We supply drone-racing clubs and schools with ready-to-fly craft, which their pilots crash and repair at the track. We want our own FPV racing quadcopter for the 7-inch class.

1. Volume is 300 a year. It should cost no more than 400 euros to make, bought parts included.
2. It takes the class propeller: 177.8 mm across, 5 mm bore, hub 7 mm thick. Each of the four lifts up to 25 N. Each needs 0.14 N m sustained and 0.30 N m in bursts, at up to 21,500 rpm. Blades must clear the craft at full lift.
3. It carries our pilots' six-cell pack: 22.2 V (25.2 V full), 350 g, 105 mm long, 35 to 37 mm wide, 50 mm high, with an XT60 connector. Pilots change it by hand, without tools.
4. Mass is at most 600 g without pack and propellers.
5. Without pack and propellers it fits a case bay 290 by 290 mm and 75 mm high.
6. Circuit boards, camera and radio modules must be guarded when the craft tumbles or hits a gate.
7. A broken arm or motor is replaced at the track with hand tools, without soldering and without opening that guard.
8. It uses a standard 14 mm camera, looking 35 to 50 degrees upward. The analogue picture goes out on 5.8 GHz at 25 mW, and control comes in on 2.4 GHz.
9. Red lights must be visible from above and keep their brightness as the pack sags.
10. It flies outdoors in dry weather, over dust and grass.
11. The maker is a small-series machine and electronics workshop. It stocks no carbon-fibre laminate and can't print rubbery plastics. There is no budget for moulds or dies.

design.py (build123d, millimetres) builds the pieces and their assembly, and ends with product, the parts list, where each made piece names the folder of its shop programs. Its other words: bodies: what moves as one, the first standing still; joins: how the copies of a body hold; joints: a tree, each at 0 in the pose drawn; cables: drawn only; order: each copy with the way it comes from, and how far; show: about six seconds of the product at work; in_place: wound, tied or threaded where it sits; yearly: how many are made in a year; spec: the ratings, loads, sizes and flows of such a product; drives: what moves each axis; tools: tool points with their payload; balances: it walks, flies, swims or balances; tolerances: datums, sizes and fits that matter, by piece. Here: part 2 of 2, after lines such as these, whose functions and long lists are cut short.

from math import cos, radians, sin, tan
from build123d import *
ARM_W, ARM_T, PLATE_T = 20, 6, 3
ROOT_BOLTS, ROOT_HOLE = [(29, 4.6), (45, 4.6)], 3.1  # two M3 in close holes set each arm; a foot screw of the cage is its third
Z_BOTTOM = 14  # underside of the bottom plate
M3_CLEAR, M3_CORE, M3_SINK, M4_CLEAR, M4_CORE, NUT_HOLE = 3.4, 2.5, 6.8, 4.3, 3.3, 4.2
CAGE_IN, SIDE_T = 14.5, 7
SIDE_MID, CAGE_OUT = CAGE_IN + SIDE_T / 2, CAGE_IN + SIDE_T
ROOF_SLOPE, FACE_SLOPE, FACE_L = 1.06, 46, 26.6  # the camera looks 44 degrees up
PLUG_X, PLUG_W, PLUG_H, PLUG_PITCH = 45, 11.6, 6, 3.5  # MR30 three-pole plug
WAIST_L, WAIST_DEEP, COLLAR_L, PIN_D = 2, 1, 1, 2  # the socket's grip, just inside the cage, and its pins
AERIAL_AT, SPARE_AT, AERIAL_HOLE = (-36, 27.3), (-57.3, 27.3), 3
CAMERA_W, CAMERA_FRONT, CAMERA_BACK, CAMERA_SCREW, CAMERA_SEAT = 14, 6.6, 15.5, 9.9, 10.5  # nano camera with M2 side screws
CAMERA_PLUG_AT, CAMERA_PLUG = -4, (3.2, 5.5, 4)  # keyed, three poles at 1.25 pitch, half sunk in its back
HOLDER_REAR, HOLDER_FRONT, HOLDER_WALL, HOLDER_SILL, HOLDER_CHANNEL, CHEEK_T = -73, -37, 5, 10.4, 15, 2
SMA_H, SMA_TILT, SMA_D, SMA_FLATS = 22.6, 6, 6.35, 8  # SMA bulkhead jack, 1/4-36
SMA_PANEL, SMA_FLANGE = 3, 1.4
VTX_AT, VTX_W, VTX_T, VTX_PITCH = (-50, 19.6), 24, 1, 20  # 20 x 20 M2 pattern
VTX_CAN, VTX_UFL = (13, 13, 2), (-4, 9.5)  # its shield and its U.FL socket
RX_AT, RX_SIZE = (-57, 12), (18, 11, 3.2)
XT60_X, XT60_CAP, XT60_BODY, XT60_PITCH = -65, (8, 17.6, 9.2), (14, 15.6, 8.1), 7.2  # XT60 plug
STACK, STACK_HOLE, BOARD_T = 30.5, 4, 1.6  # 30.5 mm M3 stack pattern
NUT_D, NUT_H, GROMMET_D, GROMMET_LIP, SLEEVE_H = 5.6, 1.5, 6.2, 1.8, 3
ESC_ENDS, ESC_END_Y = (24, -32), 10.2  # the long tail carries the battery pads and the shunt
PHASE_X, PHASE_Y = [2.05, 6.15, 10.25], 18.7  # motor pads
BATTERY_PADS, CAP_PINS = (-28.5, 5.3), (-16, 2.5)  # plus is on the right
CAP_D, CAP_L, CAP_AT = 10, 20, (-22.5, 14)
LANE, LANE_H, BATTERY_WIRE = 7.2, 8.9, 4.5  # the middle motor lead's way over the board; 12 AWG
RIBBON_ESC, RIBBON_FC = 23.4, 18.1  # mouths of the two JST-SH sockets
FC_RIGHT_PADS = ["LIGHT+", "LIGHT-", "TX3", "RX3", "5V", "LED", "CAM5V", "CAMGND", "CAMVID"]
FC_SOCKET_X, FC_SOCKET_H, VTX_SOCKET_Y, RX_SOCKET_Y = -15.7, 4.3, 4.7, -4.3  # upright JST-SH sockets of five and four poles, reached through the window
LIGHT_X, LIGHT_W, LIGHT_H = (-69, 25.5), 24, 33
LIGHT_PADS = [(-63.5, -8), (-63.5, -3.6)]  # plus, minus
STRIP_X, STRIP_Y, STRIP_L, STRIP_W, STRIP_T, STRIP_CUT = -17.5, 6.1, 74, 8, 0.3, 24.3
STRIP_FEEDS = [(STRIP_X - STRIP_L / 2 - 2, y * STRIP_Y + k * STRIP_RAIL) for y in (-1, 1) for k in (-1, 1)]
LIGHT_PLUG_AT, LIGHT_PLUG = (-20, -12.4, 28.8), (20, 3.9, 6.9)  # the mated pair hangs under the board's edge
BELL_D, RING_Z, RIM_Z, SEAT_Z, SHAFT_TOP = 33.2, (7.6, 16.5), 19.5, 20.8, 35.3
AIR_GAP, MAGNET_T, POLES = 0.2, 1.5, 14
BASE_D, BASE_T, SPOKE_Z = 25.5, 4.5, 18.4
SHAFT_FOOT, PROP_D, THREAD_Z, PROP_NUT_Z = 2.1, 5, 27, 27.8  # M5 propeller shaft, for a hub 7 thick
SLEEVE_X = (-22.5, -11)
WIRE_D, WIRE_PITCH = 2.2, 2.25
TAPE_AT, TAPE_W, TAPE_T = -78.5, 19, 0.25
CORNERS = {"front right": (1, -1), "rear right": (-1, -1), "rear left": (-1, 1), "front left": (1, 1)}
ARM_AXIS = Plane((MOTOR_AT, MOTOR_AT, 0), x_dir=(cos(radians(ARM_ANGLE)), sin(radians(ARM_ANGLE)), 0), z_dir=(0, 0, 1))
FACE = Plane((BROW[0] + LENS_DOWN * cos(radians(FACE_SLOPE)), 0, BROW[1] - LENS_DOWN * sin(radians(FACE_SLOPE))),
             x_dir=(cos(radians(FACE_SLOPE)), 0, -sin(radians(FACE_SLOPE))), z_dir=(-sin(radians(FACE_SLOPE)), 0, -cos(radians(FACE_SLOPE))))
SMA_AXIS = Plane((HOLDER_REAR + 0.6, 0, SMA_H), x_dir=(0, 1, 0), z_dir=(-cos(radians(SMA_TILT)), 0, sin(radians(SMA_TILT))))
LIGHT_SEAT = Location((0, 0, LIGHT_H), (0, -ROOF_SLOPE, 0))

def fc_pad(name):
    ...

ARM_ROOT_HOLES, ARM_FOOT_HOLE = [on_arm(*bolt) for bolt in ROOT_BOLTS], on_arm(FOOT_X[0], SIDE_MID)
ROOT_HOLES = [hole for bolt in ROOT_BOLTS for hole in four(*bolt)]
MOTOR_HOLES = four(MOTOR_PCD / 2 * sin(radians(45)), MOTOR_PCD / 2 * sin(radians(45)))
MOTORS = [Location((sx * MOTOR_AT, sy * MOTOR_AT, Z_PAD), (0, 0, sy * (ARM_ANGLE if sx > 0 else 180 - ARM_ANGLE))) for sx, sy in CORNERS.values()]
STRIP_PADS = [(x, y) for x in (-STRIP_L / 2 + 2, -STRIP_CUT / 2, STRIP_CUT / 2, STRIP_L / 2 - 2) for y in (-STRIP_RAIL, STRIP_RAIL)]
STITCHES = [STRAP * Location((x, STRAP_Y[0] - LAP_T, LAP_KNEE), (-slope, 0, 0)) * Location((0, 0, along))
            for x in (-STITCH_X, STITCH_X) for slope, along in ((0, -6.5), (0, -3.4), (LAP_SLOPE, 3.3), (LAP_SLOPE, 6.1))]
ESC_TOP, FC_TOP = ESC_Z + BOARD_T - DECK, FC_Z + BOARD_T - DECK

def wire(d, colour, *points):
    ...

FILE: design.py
def motor_lead(sx, sy, k):
    """From the stator along the arm, under the tape, into the plug's cap; k is -1, 0 or 1."""
    def along(x, rise):
        p = ARM_AXIS.from_local_coords((x, -k * WIRE_PITCH, 0))
        return sx * p.X, sy * p.Y, WIRE_D / 2 - PLATE_T + rise, (-sx * ARM_AXIS.x_dir.X, -sy * ARM_AXIS.x_dir.Y, 0)

    return wire(WIRE_D, "black", along(SLEEVE_X[1] - 1, 0.4), along(SLEEVE_X[0] - 1, 0.4), along(TAPE_AT + TAPE_W, 0.02), along(TAPE_AT - TAPE_W / 2 + 0.5, 0.02),
                (sx * (PLUG_X + 0.5 + k * 2.6), sy * (CAGE_OUT + 8), PLUG_H / 2, (-0.3 * sx, -sy, 0.3)), (sx * (PLUG_X - 0.3 + k * 2.7), sy * (CAGE_OUT + 4), PLUG_H / 2 + 0.5, (-0.1 * sx, -sy, 0)))


def socket_lead(sx, sy, k):
    """From its sleeved joint on the socket's back, outside the battery leads and over the speed controller, out to its pad."""
    pin, lane, pad, bend = PLUG_X + k * PLUG_PITCH, LANE - k * WIRE_PITCH, PHASE_X[1 - k], 8.5
    way = [(pin, CAGE_IN - WAIST_L - COLLAR_L, PLUG_H / 2, (-1.1 + 0.3 * k, -1, 0.15)), (35.5 + k, 8.7 - 0.9 * k, 6.4 + 1.8 * k, (-1, -0.15 * k, 0.45 - 0.15 * k)), (26.5, lane + 1.8, LANE_H + 0.3 + 0.4 * k, (-1, -0.1, 0.1 - 0.1 * k)),
           (pad + bend, lane, LANE_H, (-1, 0, 0)), (pad + 0.29 * bend, lane + 0.29 * bend, LANE_H - 0.4, (-1, 1, -0.2)), (pad, PHASE_Y, ESC_TOP + 0.8 * WIRE_D, (0.1, 1, -0.2))]
    return wire(WIRE_D, "black", *[(sx * x, sy * y, h, (sx * u, sy * v, w)) for x, y, h, (u, v, w) in way])


def battery_lead(s, colour):
    low, high = (s * XT60_PITCH / 2, XT60_CAP[2] / 2), (s * (BATTERY_PADS[1] - 1), ESC_TOP + BATTERY_WIRE / 2)
    return wire(BATTERY_WIRE, colour, (XT60_X + XT60_CAP[0] / 2, *low, AHEAD), (-PLUG_X - 2, *low, AHEAD), (ESC_ENDS[1], *high, AHEAD), (BATTERY_PADS[0] + 1, *high, AHEAD))


def ribbon_core(k):
    low, high = ESC_TOP + 1.5, FC_TOP + 1.5
    return wire(0.6, ["red", "black", "black", "yellow", "white"][min(k, 4)], (RIBBON_ESC, k - 3.5, low, (1, 0, 0)), (27.5, k - 3.5, (low + high) / 2, (0, 0, 1)), (23.2, k - 3.5, high, (-1, 0, 0)), (RIBBON_FC, k - 3.5, high, (-1, 0, 0)))


# Every lead between the flight controller and the cage parts at a keyed plug
def camera_lead(k, colour):
    back = FACE.from_local_coords((CAMERA_PLUG_AT, 1.25 * (k - 1), CAMERA_BACK + CAMERA_PLUG[2] / 2))
    x, y = fc_pad(FC_RIGHT_PADS[-3 + k])
    return wire(0.8, colour, (*back, (-1, 0, -0.6)), (28, -2.6 - 1.3 * k, 15.2, (-0.8, -0.5, 0.5)), (19, -6 - 1.1 * k, 23, (-0.5, -0.1, 1)), (x + 5.5, -7 - 1.1 * k, 29, (-1, -0.2, 0)),
                (x, -11.5, 23, (0, -0.3, -1)), (x, y, FC_TOP + 0.4, (0, -0.3, -1)))


def out_of_socket(y):
    return [(FC_SOCKET_X, y, FC_TOP + FC_SOCKET_H, ABOVE), (FC_SOCKET_X - 5, y, 25, (-1, 0, 0))]


def transmitter_lead(k, colour):
    y = VTX_SOCKET_Y + k - 2
    return wire(0.8, colour, *out_of_socket(y), (VTX_AT[0] + VTX_W / 2 - 2, y - 1, VTX_AT[1] + VTX_T + 0.4, (-1, 0, -0.05)))


def receiver_lead(k, colour):
    """Passes between the capacitor and the transmitter."""
    y, h = -5.5 - 0.9 * (k < 2), 17.7 + 0.9 * (k % 2)
    return wire(0.8, colour, *out_of_socket(RX_SOCKET_Y + k - 1.5), (HOLDER_FRONT, y, h, (-1, 0, -0.1)), (CAP_AT[0] - CAP_L, y, h - 0.4, (-1, 0.1, -0.1)),
                (RX_AT[0] + 5, k - 4, RX_AT[1] + RX_SIZE[2] + 0.4, (-1, 0.1, -0.1)))


def light_leads(k, colour):
    (x, y, h), half, step, gap = LIGHT_PLUG_AT, LIGHT_PLUG[0] / 2, 2.5 * k - 1.25, -(CAGE_IN + LIGHT_W / 2) / 2
    pad = LIGHT_SEAT * Location((*LIGHT_PADS[k], BOARD_T + 1.2))
    return [wire(1, colour, (*pad.position, (1, -1, 0.15)), (-54 + 4 * k, gap, 33.6 + 1.2 * k, (1, 0, -0.15)), (-39, gap, 31.6 + 1.2 * k, (1, 0, -0.3)), (x - half, y, h + step, (1, 0, -0.45))),
            wire(1, colour, (x + half, y, h + step, (1, 0, 0)), (-4.5 + 2 * k, y, 22.5, (0, 0, -1)), (*fc_pad(FC_RIGHT_PADS[k]), FC_TOP + 0.4, (-0.2, -0.2, -1)))]


def strip_link(x, y):
    ends = [(LIGHT_SEAT * Location((x + reach, y, BOARD_T + rise))).position for reach, rise in ((-0.5, 0.5), (3.5, STRIP_T + 0.6))]
    return {**wire(1.2, "", *[(*end, AHEAD) for end in ends]), "finish": "chrome"}


def aerial_leads():
    """The jack's pigtail makes a loop over the transmitter, to its U.FL socket."""
    tail, (x, y), top = SMA_AXIS.from_local_coords((0, 0, -7.5)), VTX_UFL, VTX_AT[1] + VTX_T
    over = top + VTX_CAN[2] + 0.7
    return [wire(1.1, "black", (*tail, tuple(-SMA_AXIS.z_dir)), (VTX_AT[0] - 6, -2, over, (1, -0.3, 0.05)), (VTX_AT[0] + 1, -3, over, AHEAD), (VTX_AT[0] + 7, 3, over, LEFT),
                 (VTX_AT[0] + 1, y - 0.5, over - 0.4, (-1, 0.15, -0.15)), (VTX_AT[0] + x, y, top + 1.6, (-1, 0, 0))),
            wire(1.1, "black", (RX_AT[0] + 5, 4, RX_AT[1] + RX_SIZE[2] + 0.6, (1, 0.2, 0.2)), (CAP_AT[0] - CAP_L, 6.2, 17.6, (1, 0.1, 0.15)), (HOLDER_FRONT, 6.7, 18.2, (1, 0.3, 0.1)),
                 (-28, 9.5, 23.5, (0.1, 0, 1)), (-28, 4.5, 28.5, (0, -1, 0)), (AERIAL_AT[0] + 2.2, 0, AERIAL_AT[1], (-1, 0, 0)))]


def copies(name, count, first=1):
    return [f"{name}-{n}" for n in range(first, first + count)]


def of_unit(n, counts):
    return [copy for name, count in counts.items() for copy in copies(name, count, n * count + 1)]


def put(names, way, travel):
    return {"put": names if isinstance(names, list) else [names], "from": list(way), "travel": travel}


def made(folder, material, finish):
    return {"folder": folder, "material": material, "finish": finish}


def bought(name, material, finish, grams, **more):
    return {"bought": name, "material": material, "finish": finish, "grams": grams, **more}


def thread(male, d, pitch, start, end):
    return {"male": male, "d": d, "pitch": pitch, "from": list(start), "to": list(end)}


FIXED = {"Motor base": 1, "Motor stator": 1, "Motor winding": 1, "Lead sleeve": 1, "Bearing outer ring": 2}
TURNING = {"Bearing inner ring": 2, "Motor shaft": 1, "Motor cap": 1, "Motor rotor": 1, "Motor magnet": POLES, "Shaft washer": 1, "Shaft damper": 1, "Shaft screw": 1}
MOTOR = "brushless outrunner motor 2808, 1350 KV, 25.2 V 42 A, shaft 5, sensorless"
STRIP = "COB LED strip 12 V 0.9 W, red, 8 x 74, self-adhesive"
CAMERA = "FPV nano camera 14 mm, 5 V 0.6 W, with plug-in lead"
PLUG = "MR30 three-pole plug with cap, 15 A, 30 A peak"
STRAP_UNIT = "battery strap 20 x 250, hook and loop, with steel buckle"
CARBON, RED, BLACK_STEEL = "#262626 plastic", "#f0452c plastic", "blackened steel"
ABOVE, BELOW, RIGHT, LEFT, AHEAD = (0, 0, 1), (0, 0, -1), (0, -1, 0), (0, 1, 0), (1, 0, 0)
SPINS = dict(zip(CORNERS, (1, -1, 1, -1)))

product = {
    "name": "7-inch FPV racing quadcopter drone",
    "yearly": 300,
    "balances": True,
    "pieces": {
        "Arm": made("arm", "phenolic laminate", CARBON),
        "Top plate": made("top_plate", "phenolic laminate", CARBON),
        "Bottom plate": made("bottom_plate", "phenolic laminate", CARBON),
        "Side plate": made("side_plate", "aluminium 6061-T6", "aluminium"),
        "Cross spacer": made("cross_spacer", "aluminium 6061-T6", "aluminium"),
        "Camera nose": made("camera_nose", "PETG", RED),
        "Antenna holder": made("antenna_holder", "PETG", RED),
        "Front cradle": made("front_cradle", "PETG", "black plastic"),
        "Rear cradle": made("rear_cradle", "PETG", "black plastic"),
        "Skid": made("skid", "PETG", "#14d6c8 plastic"),
        "Battery pad": made("battery_pad", "rubber", "black rubber"),
        "Speed controller": made("speed_controller", "FR4", "black plastic"),
        "Flight controller": made("flight_controller", "FR4", "black plastic"),
        "Light board": made("light_board", "FR4", "black plastic"),
        "Motor base": bought(MOTOR, "aluminium 7075", "black anodised", 5.5, threads=[thread(False, 3, 0.5, (x, y, 0), (x, y, BASE_T)) for x, y in MOTOR_HOLES]),
        "Motor stator": bought(MOTOR, "silicon steel", "#8aa83a paint", 13),
        "Motor winding": bought(MOTOR, "copper", "copper", 12.5),
        "Lead sleeve": bought(MOTOR, "polyolefin", "black plastic", 0.2),
        "Bearing outer ring": bought(MOTOR, "bearing steel", "steel", 1.2),
        "Bearing inner ring": bought(MOTOR, "bearing steel", "steel", 0.6),
        "Motor shaft": bought(MOTOR, "stainless steel", "stainless steel", 4.8, threads=[thread(True, PROP_D, 0.8, (0, 0, THREAD_Z), (0, 0, SHAFT_TOP))]),
        "Motor cap": bought(MOTOR, "aluminium 7075", "#d22d3c paint", 1.9),
        "Motor rotor": bought(MOTOR, "steel", "#222222 paint", 8.9),
        "Motor magnet": bought(MOTOR, "neodymium", "nickel", 0.5),
        "Shaft washer": bought(MOTOR, "brass", "brass", 0.06),
        "Shaft damper": bought(MOTOR, "rubber", "black rubber", 0.02),
        "Shaft screw": bought(MOTOR, "steel", BLACK_STEEL, 0.8),
        "Prop nut": bought("flanged nylon-insert lock nut M5", "steel", BLACK_STEEL, 2.1, threads=[thread(False, PROP_D, 0.8, (0, 0, 0), (0, 0, SHAFT_TOP - PROP_NUT_Z))]),
        "Motor socket": bought("MR30 three-pole socket, 15 A, 30 A peak", "nylon and brass", "#f2b01e plastic", 1.1),
        "Motor plug": bought(PLUG, "nylon and brass", "#f2b01e plastic", 1.1),
        "Plug cap": bought(PLUG, "nylon", "#6a6a6c plastic", 0.3),
        "Battery plug": bought("XT60 battery plug, male, with cap, 60 A, 180 A peak", "nylon and brass", "#f2b01e plastic", 4.5),
        "Capacitor": bought("electrolytic capacitor 1000 uF 35 V, low ESR, 10 x 20", "aluminium", "black plastic", 3),
        "Grommet": bought("silicone stack grommet M3, for a 4 mm hole", "silicone", "#1596e6 rubber", 0.1),
        "Stack spacer": bought("nylon spacer M3 x 3", "nylon", "#dfe6ee plastic", 0.06),
        "Camera": bought(CAMERA, "plastic", "black plastic", 3.5, threads=[thread(False, 2, 0.4, (0, s * CAMERA_W / 2, CAMERA_SCREW), (0, s * (CAMERA_W / 2 - 3), CAMERA_SCREW)) for s in (1, -1)]),
        "Camera lens": bought(CAMERA, "glass", "#0c1016 paint", 0.3),
        "Camera plug": bought(CAMERA, "nylon", "white plastic", 0.05),
        "Video transmitter": bought("5.8 GHz video transmitter module 20 x 20, 25 mW, 10 V 1 W", "FR4 and steel", "#2a2a2e paint", 5),
        "Receiver": bought("2.4 GHz radio receiver module, 5 V 0.3 W, with foam tape", "FR4", "#20242a plastic", 1.2),
        "Receiver antenna": bought("2.4 GHz T antenna", "plastic and copper", "black rubber", 1.2),
        "Antenna jack": bought("SMA bulkhead jack with pigtail", "brass", "gold", 2.4, threads=[thread(True, SMA_D, 0.706, (0, 0, -SMA_PANEL), (0, 0, 7))]),
        "Jack nut": bought("SMA nut 1/4-36", "brass", "gold", 0.4, threads=[thread(False, SMA_D, 0.706, (0, 0, 0), (0, 0, 1.8))]),
        "Video antenna": bought("5.8 GHz stubby antenna with SMA plug", "plastic and brass", "#303236 plastic", 4.5, threads=[thread(False, SMA_D, 0.706, (0, 0, 2), (0, 0, 7))]),
        "Strip backing": bought(STRIP, "polyimide", "white plastic", 0.4),
        "LED bar": bought(STRIP, "silicone", "#ff5a0a plastic", 0.3),
        "Strip pad": bought(STRIP, "copper", "copper", 0.005),
        "Light plug": bought("JST RCY two-pole plug and socket, 3 A", "nylon", "#e01810 plastic", 0.6),
        "Tape": bought("PVC tape 19 mm", "PVC", "#1e1e20 plastic", 0.35, flexible=True),
        "Strap": bought(STRAP_UNIT, "fabric", "#141414 fabric", 6),
        "Strap stitch": bought(STRAP_UNIT, "fabric", "#e9e2bd fabric", 0.001),
        "Buckle": bought(STRAP_UNIT, "steel", "nickel", 0.9),
        "Captive nut": bought("knurled broaching nut M3 for laminate, type KF2, for a 4.2 hole", "steel", "zinc steel", 0.3, threads=[thread(False, 3, 0.5, (0, 0, NUT_H), (0, 0, -NUT_H))]),
        "Root bolt with thread lock": {"bought": "ISO10642 M3x14", "finish": BLACK_STEEL},
        "Arm bolt with thread lock": {"bought": "ISO10642 M3x20", "finish": BLACK_STEEL},
        "Skid screw with nylon patch": {"bought": "ISO10642 M3x8", "finish": BLACK_STEEL},
        "Tail screw with thread lock": {"bought": "ISO7380 M3x10", "finish": BLACK_STEEL},
        "Motor screw with thread lock": {"bought": "ISO7380 M3x10", "finish": BLACK_STEEL},
        "Cage screw with thread lock": {"bought": "ISO7380 M4x16", "finish": BLACK_STEEL},
        "Stack washer": {"bought": "ISO7089 M3"},
        "Stack screw": {"bought": "ISO7380 M3x25", "finish": BLACK_STEEL},
        "Stack nut": {"bought": "ISO10511 M3"},
        "Camera screw": {"bought": "ISO4762 M2x6", "finish": BLACK_STEEL},
        "Transmitter screw": {"bought": "TAPPING 2.2x6.5"},
    },
    "bodies": {"frame": ["Bottom plate-1"], **{f"{name} rotor": of_unit(n, {**TURNING, "Prop nut": 1}) for n, name in enumerate(CORNERS)}},
    "joints": [{"name": name, "type": "hinge", "on": "frame", "moves": f"{name} rotor", "at": list(place.position), "axis": [0, 0, 1]} for name, place in zip(CORNERS, MOTORS)],
    # 7.1 mN m/A: 0.14 N m at 19 A and 0.3 N m at 42 A; 21,500 rpm with a 7 inch propeller
    "drives": [{"joint": name, "by": [f"Motor stator-{n}", f"Motor rotor-{n}"], "rated": 0.14, "peak": 0.3, "speed": 21500 * 6} for n, name in enumerate(CORNERS, 1)],
    "tools": [{"on": "Bottom plate-1", "at": [0, 0, Z_BOTTOM], "payload_kg": 0.35}],  # the six-cell pack, which the pilot straps on across both pads
    "joins": [
        *[[nut, "Top plate-1", "press"] for nut in copies("Captive nut", 12)],
        *[[nut, "Bottom plate-1", "press"] for nut in copies("Captive nut", 2, 13)],
        *[[f"Motor plug-{n}", f"Motor socket-{n}", "press"] for n in range(1, 5)],  # held by their sprung pins, and parted by hand
        *[[f"Tape-{n}", f"Arm-{n}", "glue"] for n in range(1, 5)],
        *[[strip, "Light board-1", "glue"] for strip in copies("Strip backing", 2)],
        *[[copy, f"Strip backing-{n + 1}", "glue"] for n in (0, 1) for copy in of_unit(n, {"LED bar": 1, "Strip pad": len(STRIP_PADS)})],
        ["Strap-1", "Bottom plate-1", "tie"],  # a slack loop round the plate until a pack is in it
        *[[stitch, "Strap-1", "sew"] for stitch in copies("Strap stitch", len(STITCHES))],
        ["Capacitor-1", "Rear cradle-1", "glue"],  # bedded in silicone
        ["Capacitor-1", "Speed controller-1", "solder"],
        ["Receiver-1", "Antenna holder-1", "glue"],
        *[[pad, "Bottom plate-1", "glue"] for pad in copies("Battery pad", 2)],
    ],
    # Battery rail, 22.2 V (25.2 V full), 170 A in bursts and about 55 A over a race: XT60, two 12 AWG leads, 0.25 milliohm shunt, speed controller.
    #   Pulling the XT60 cuts everything; the radio disarms the drives. From the shunt the flight controller counts the charge used, and can cap the throttle.
    #   Each motor, 42 A in bursts and about 14 A over a race: its own three-phase bridge, three 18 AWG leads to the socket, three more from the plug.
    #   Flight controller, 0.3 A: eight-way ribbon with plus, two grounds, the current signal and four throttle signals.
    #   Light board, 0.1 A: two leads from a fused pad of the flight controller, through the red plug.
    # 12 V 0.15 A rail, made on the light board: both strips, side by side.
    # 10 V 0.8 A rail, from the flight controller: video transmitter, five leads to a five-pole plug; its coaxial lead goes to the SMA jack.
    # 5 V 0.8 A rail, from the flight controller: camera, three leads to the plug in its back; receiver, four leads to a four-pole plug, with a coaxial lead to the T antenna.
    "cables": [
        *[lead(sx, sy, k) for lead in (motor_lead, socket_lead) for sx, sy in CORNERS.values() for k in (-1, 0, 1)],
        battery_lead(-1, "red"), battery_lead(1, "black"),
        *[ribbon_core(k) for k in range(8)],
        *[camera_lead(k, colour) for k, colour in enumerate(("red", "black", "yellow"))],
        *[transmitter_lead(k, colour) for k, colour in enumerate(("red", "black", "yellow", "black", "white"))],
        *[receiver_lead(k, colour) for k, colour in enumerate(("red", "black", "white", "yellow"))],
        *light_leads(0, "red"), *light_leads(1, "black"), *[strip_link(*feed) for feed in STRIP_FEEDS], *aerial_leads(),
    ],
    "order": [
        {"group": "deck", "steps": [{"put": ["Top plate-1"]}, put(copies("Captive nut", 12), ABOVE, 6), put(copies("Stack washer", 4), BELOW, 4), put(copies("Stack screw", 4), BELOW, 29)]},
        {"group": "speed controller", "steps": [{"put": ["Speed controller-1"]}, put(copies("Grommet", 4), ABOVE, 8), put("Capacitor-1", ABOVE, 8)]},
        {"group": "flight controller", "steps": [{"put": ["Flight controller-1"]}, put(copies("Grommet", 4, 5), ABOVE, 8)]},
        {"group": "nose", "steps": [{"put": ["Camera nose-1"]}, put(["Camera-1", "Camera lens-1", "Camera plug-1"], FACE.z_dir, 30), put("Camera screw-1", RIGHT, 20), put("Camera screw-2", LEFT, 20)]},
        {"group": "lights", "steps": [{"put": ["Light board-1"]}, *[put(of_unit(n, {"Strip backing": 1, "LED bar": 1, "Strip pad": len(STRIP_PADS)}), ABOVE, 6) for n in (0, 1)]]},
        {"group": "roof", "steps": [
            {"put": ["Antenna holder-1"]},
            put("Receiver-1", AHEAD, 35),
            put("Antenna jack-1", -SMA_AXIS.z_dir, 45),
            put("Jack nut-1", SMA_AXIS.z_dir, 10),
            put("Video transmitter-1", ABOVE, 20),
            put(copies("Transmitter screw", 4), ABOVE, 22),
            put("@lights", (cos(radians(ROOF_SLOPE)), 0, sin(radians(ROOF_SLOPE))), 40),
            put("@nose", (cos(radians(ROOF_SLOPE)), 0, sin(radians(ROOF_SLOPE))), 10),
            put(copies("Cross spacer", 2), LEFT, 35),
        ]},
        {"put": ["Bottom plate-1"]},
        put(copies("Captive nut", 2, 13), ABOVE, 6),
        *[put(arm, ABOVE, 10) for arm in copies("Arm", 4)],
        put("@deck", ABOVE, 15),
        put(copies("Root bolt with thread lock", 8), BELOW, 18),
        put(["Front cradle-1", "Rear cradle-1"], ABOVE, 6),
        put("@speed controller", ABOVE, 25),
        put(copies("Stack spacer", 4), ABOVE, 18),
        put("@flight controller", ABOVE, 15),
        put(copies("Stack nut", 4), ABOVE, 8),
        put(copies("Motor socket", 4) + ["Battery plug-1"], ABOVE, 25),
        put("Light plug-1", ABOVE, 12),
        put("@roof", ABOVE, 40),  # both sides are still open: the leads are plugged in now
        put("Side plate-1", RIGHT, 15),
        put(copies("Cage screw with thread lock", 2), RIGHT, 20),
        put("Receiver antenna-1", LEFT, 50),
        put("Side plate-2", LEFT, 20),
        put(copies("Cage screw with thread lock", 2, 3), LEFT, 20),
        put(copies("Arm bolt with thread lock", 4) + copies("Tail screw with thread lock", 2), BELOW, 24),
        *[put(of_unit(n, {**FIXED, **TURNING}), ABOVE, 10) for n in range(4)],
        put(copies("Motor screw with thread lock", 16), BELOW, 14),
        *[put([f"Motor plug-{n}", f"Plug cap-{n}"], (0, sy, 0), 16) for n, (sx, sy) in enumerate(CORNERS.values(), 1)],
        {"put": copies("Tape", 4), "in_place": "wound"},
        put("Skid-1", BELOW, 10),
        put(copies("Skid screw with nylon patch", 2), BELOW, 22),
        put(copies("Battery pad", 2), BELOW, 10),
        {"put": ["Strap-1", "Buckle-1", *copies("Strap stitch", len(STITCHES))], "in_place": "threaded"},
        put("Video antenna-1", SMA_AXIS.z_dir, 15),
        put(copies("Prop nut", 4), ABOVE, 10),
    ],
    "show": [
        {"light": True, "seconds": 0.5},
        *[{"move": {name: spin * 360}, "seconds": 0.6} for name, spin in SPINS.items()],
        {"move": {name: spin * 2520 for name, spin in SPINS.items()}, "seconds": 3.1, "steady": True},
    ],
    # The root bolts' close holes are drilled in the set-up that routs the outline
    "tolerances": {name: {"features": [{"at": [x, y, PLATE_T - 0.5], "d": d, "size": "H11", "position": 0.1} for x, y in holes]}
                   for name, d, holes in (("Arm", ROOT_HOLE, ARM_ROOT_HOLES), ("Top plate", NUT_HOLE, ROOT_HOLES), ("Bottom plate", ROOT_HOLE, ROOT_HOLES))},
    "spec": {
        "grams": 600,
        "volts": 22.2,
        "loads": [{"on": f"Motor base-{n}", "newtons": 25, "way": [0, 0, 1], "at": list(place.position)} for n, place in enumerate(MOTORS, 1)],
    },
}
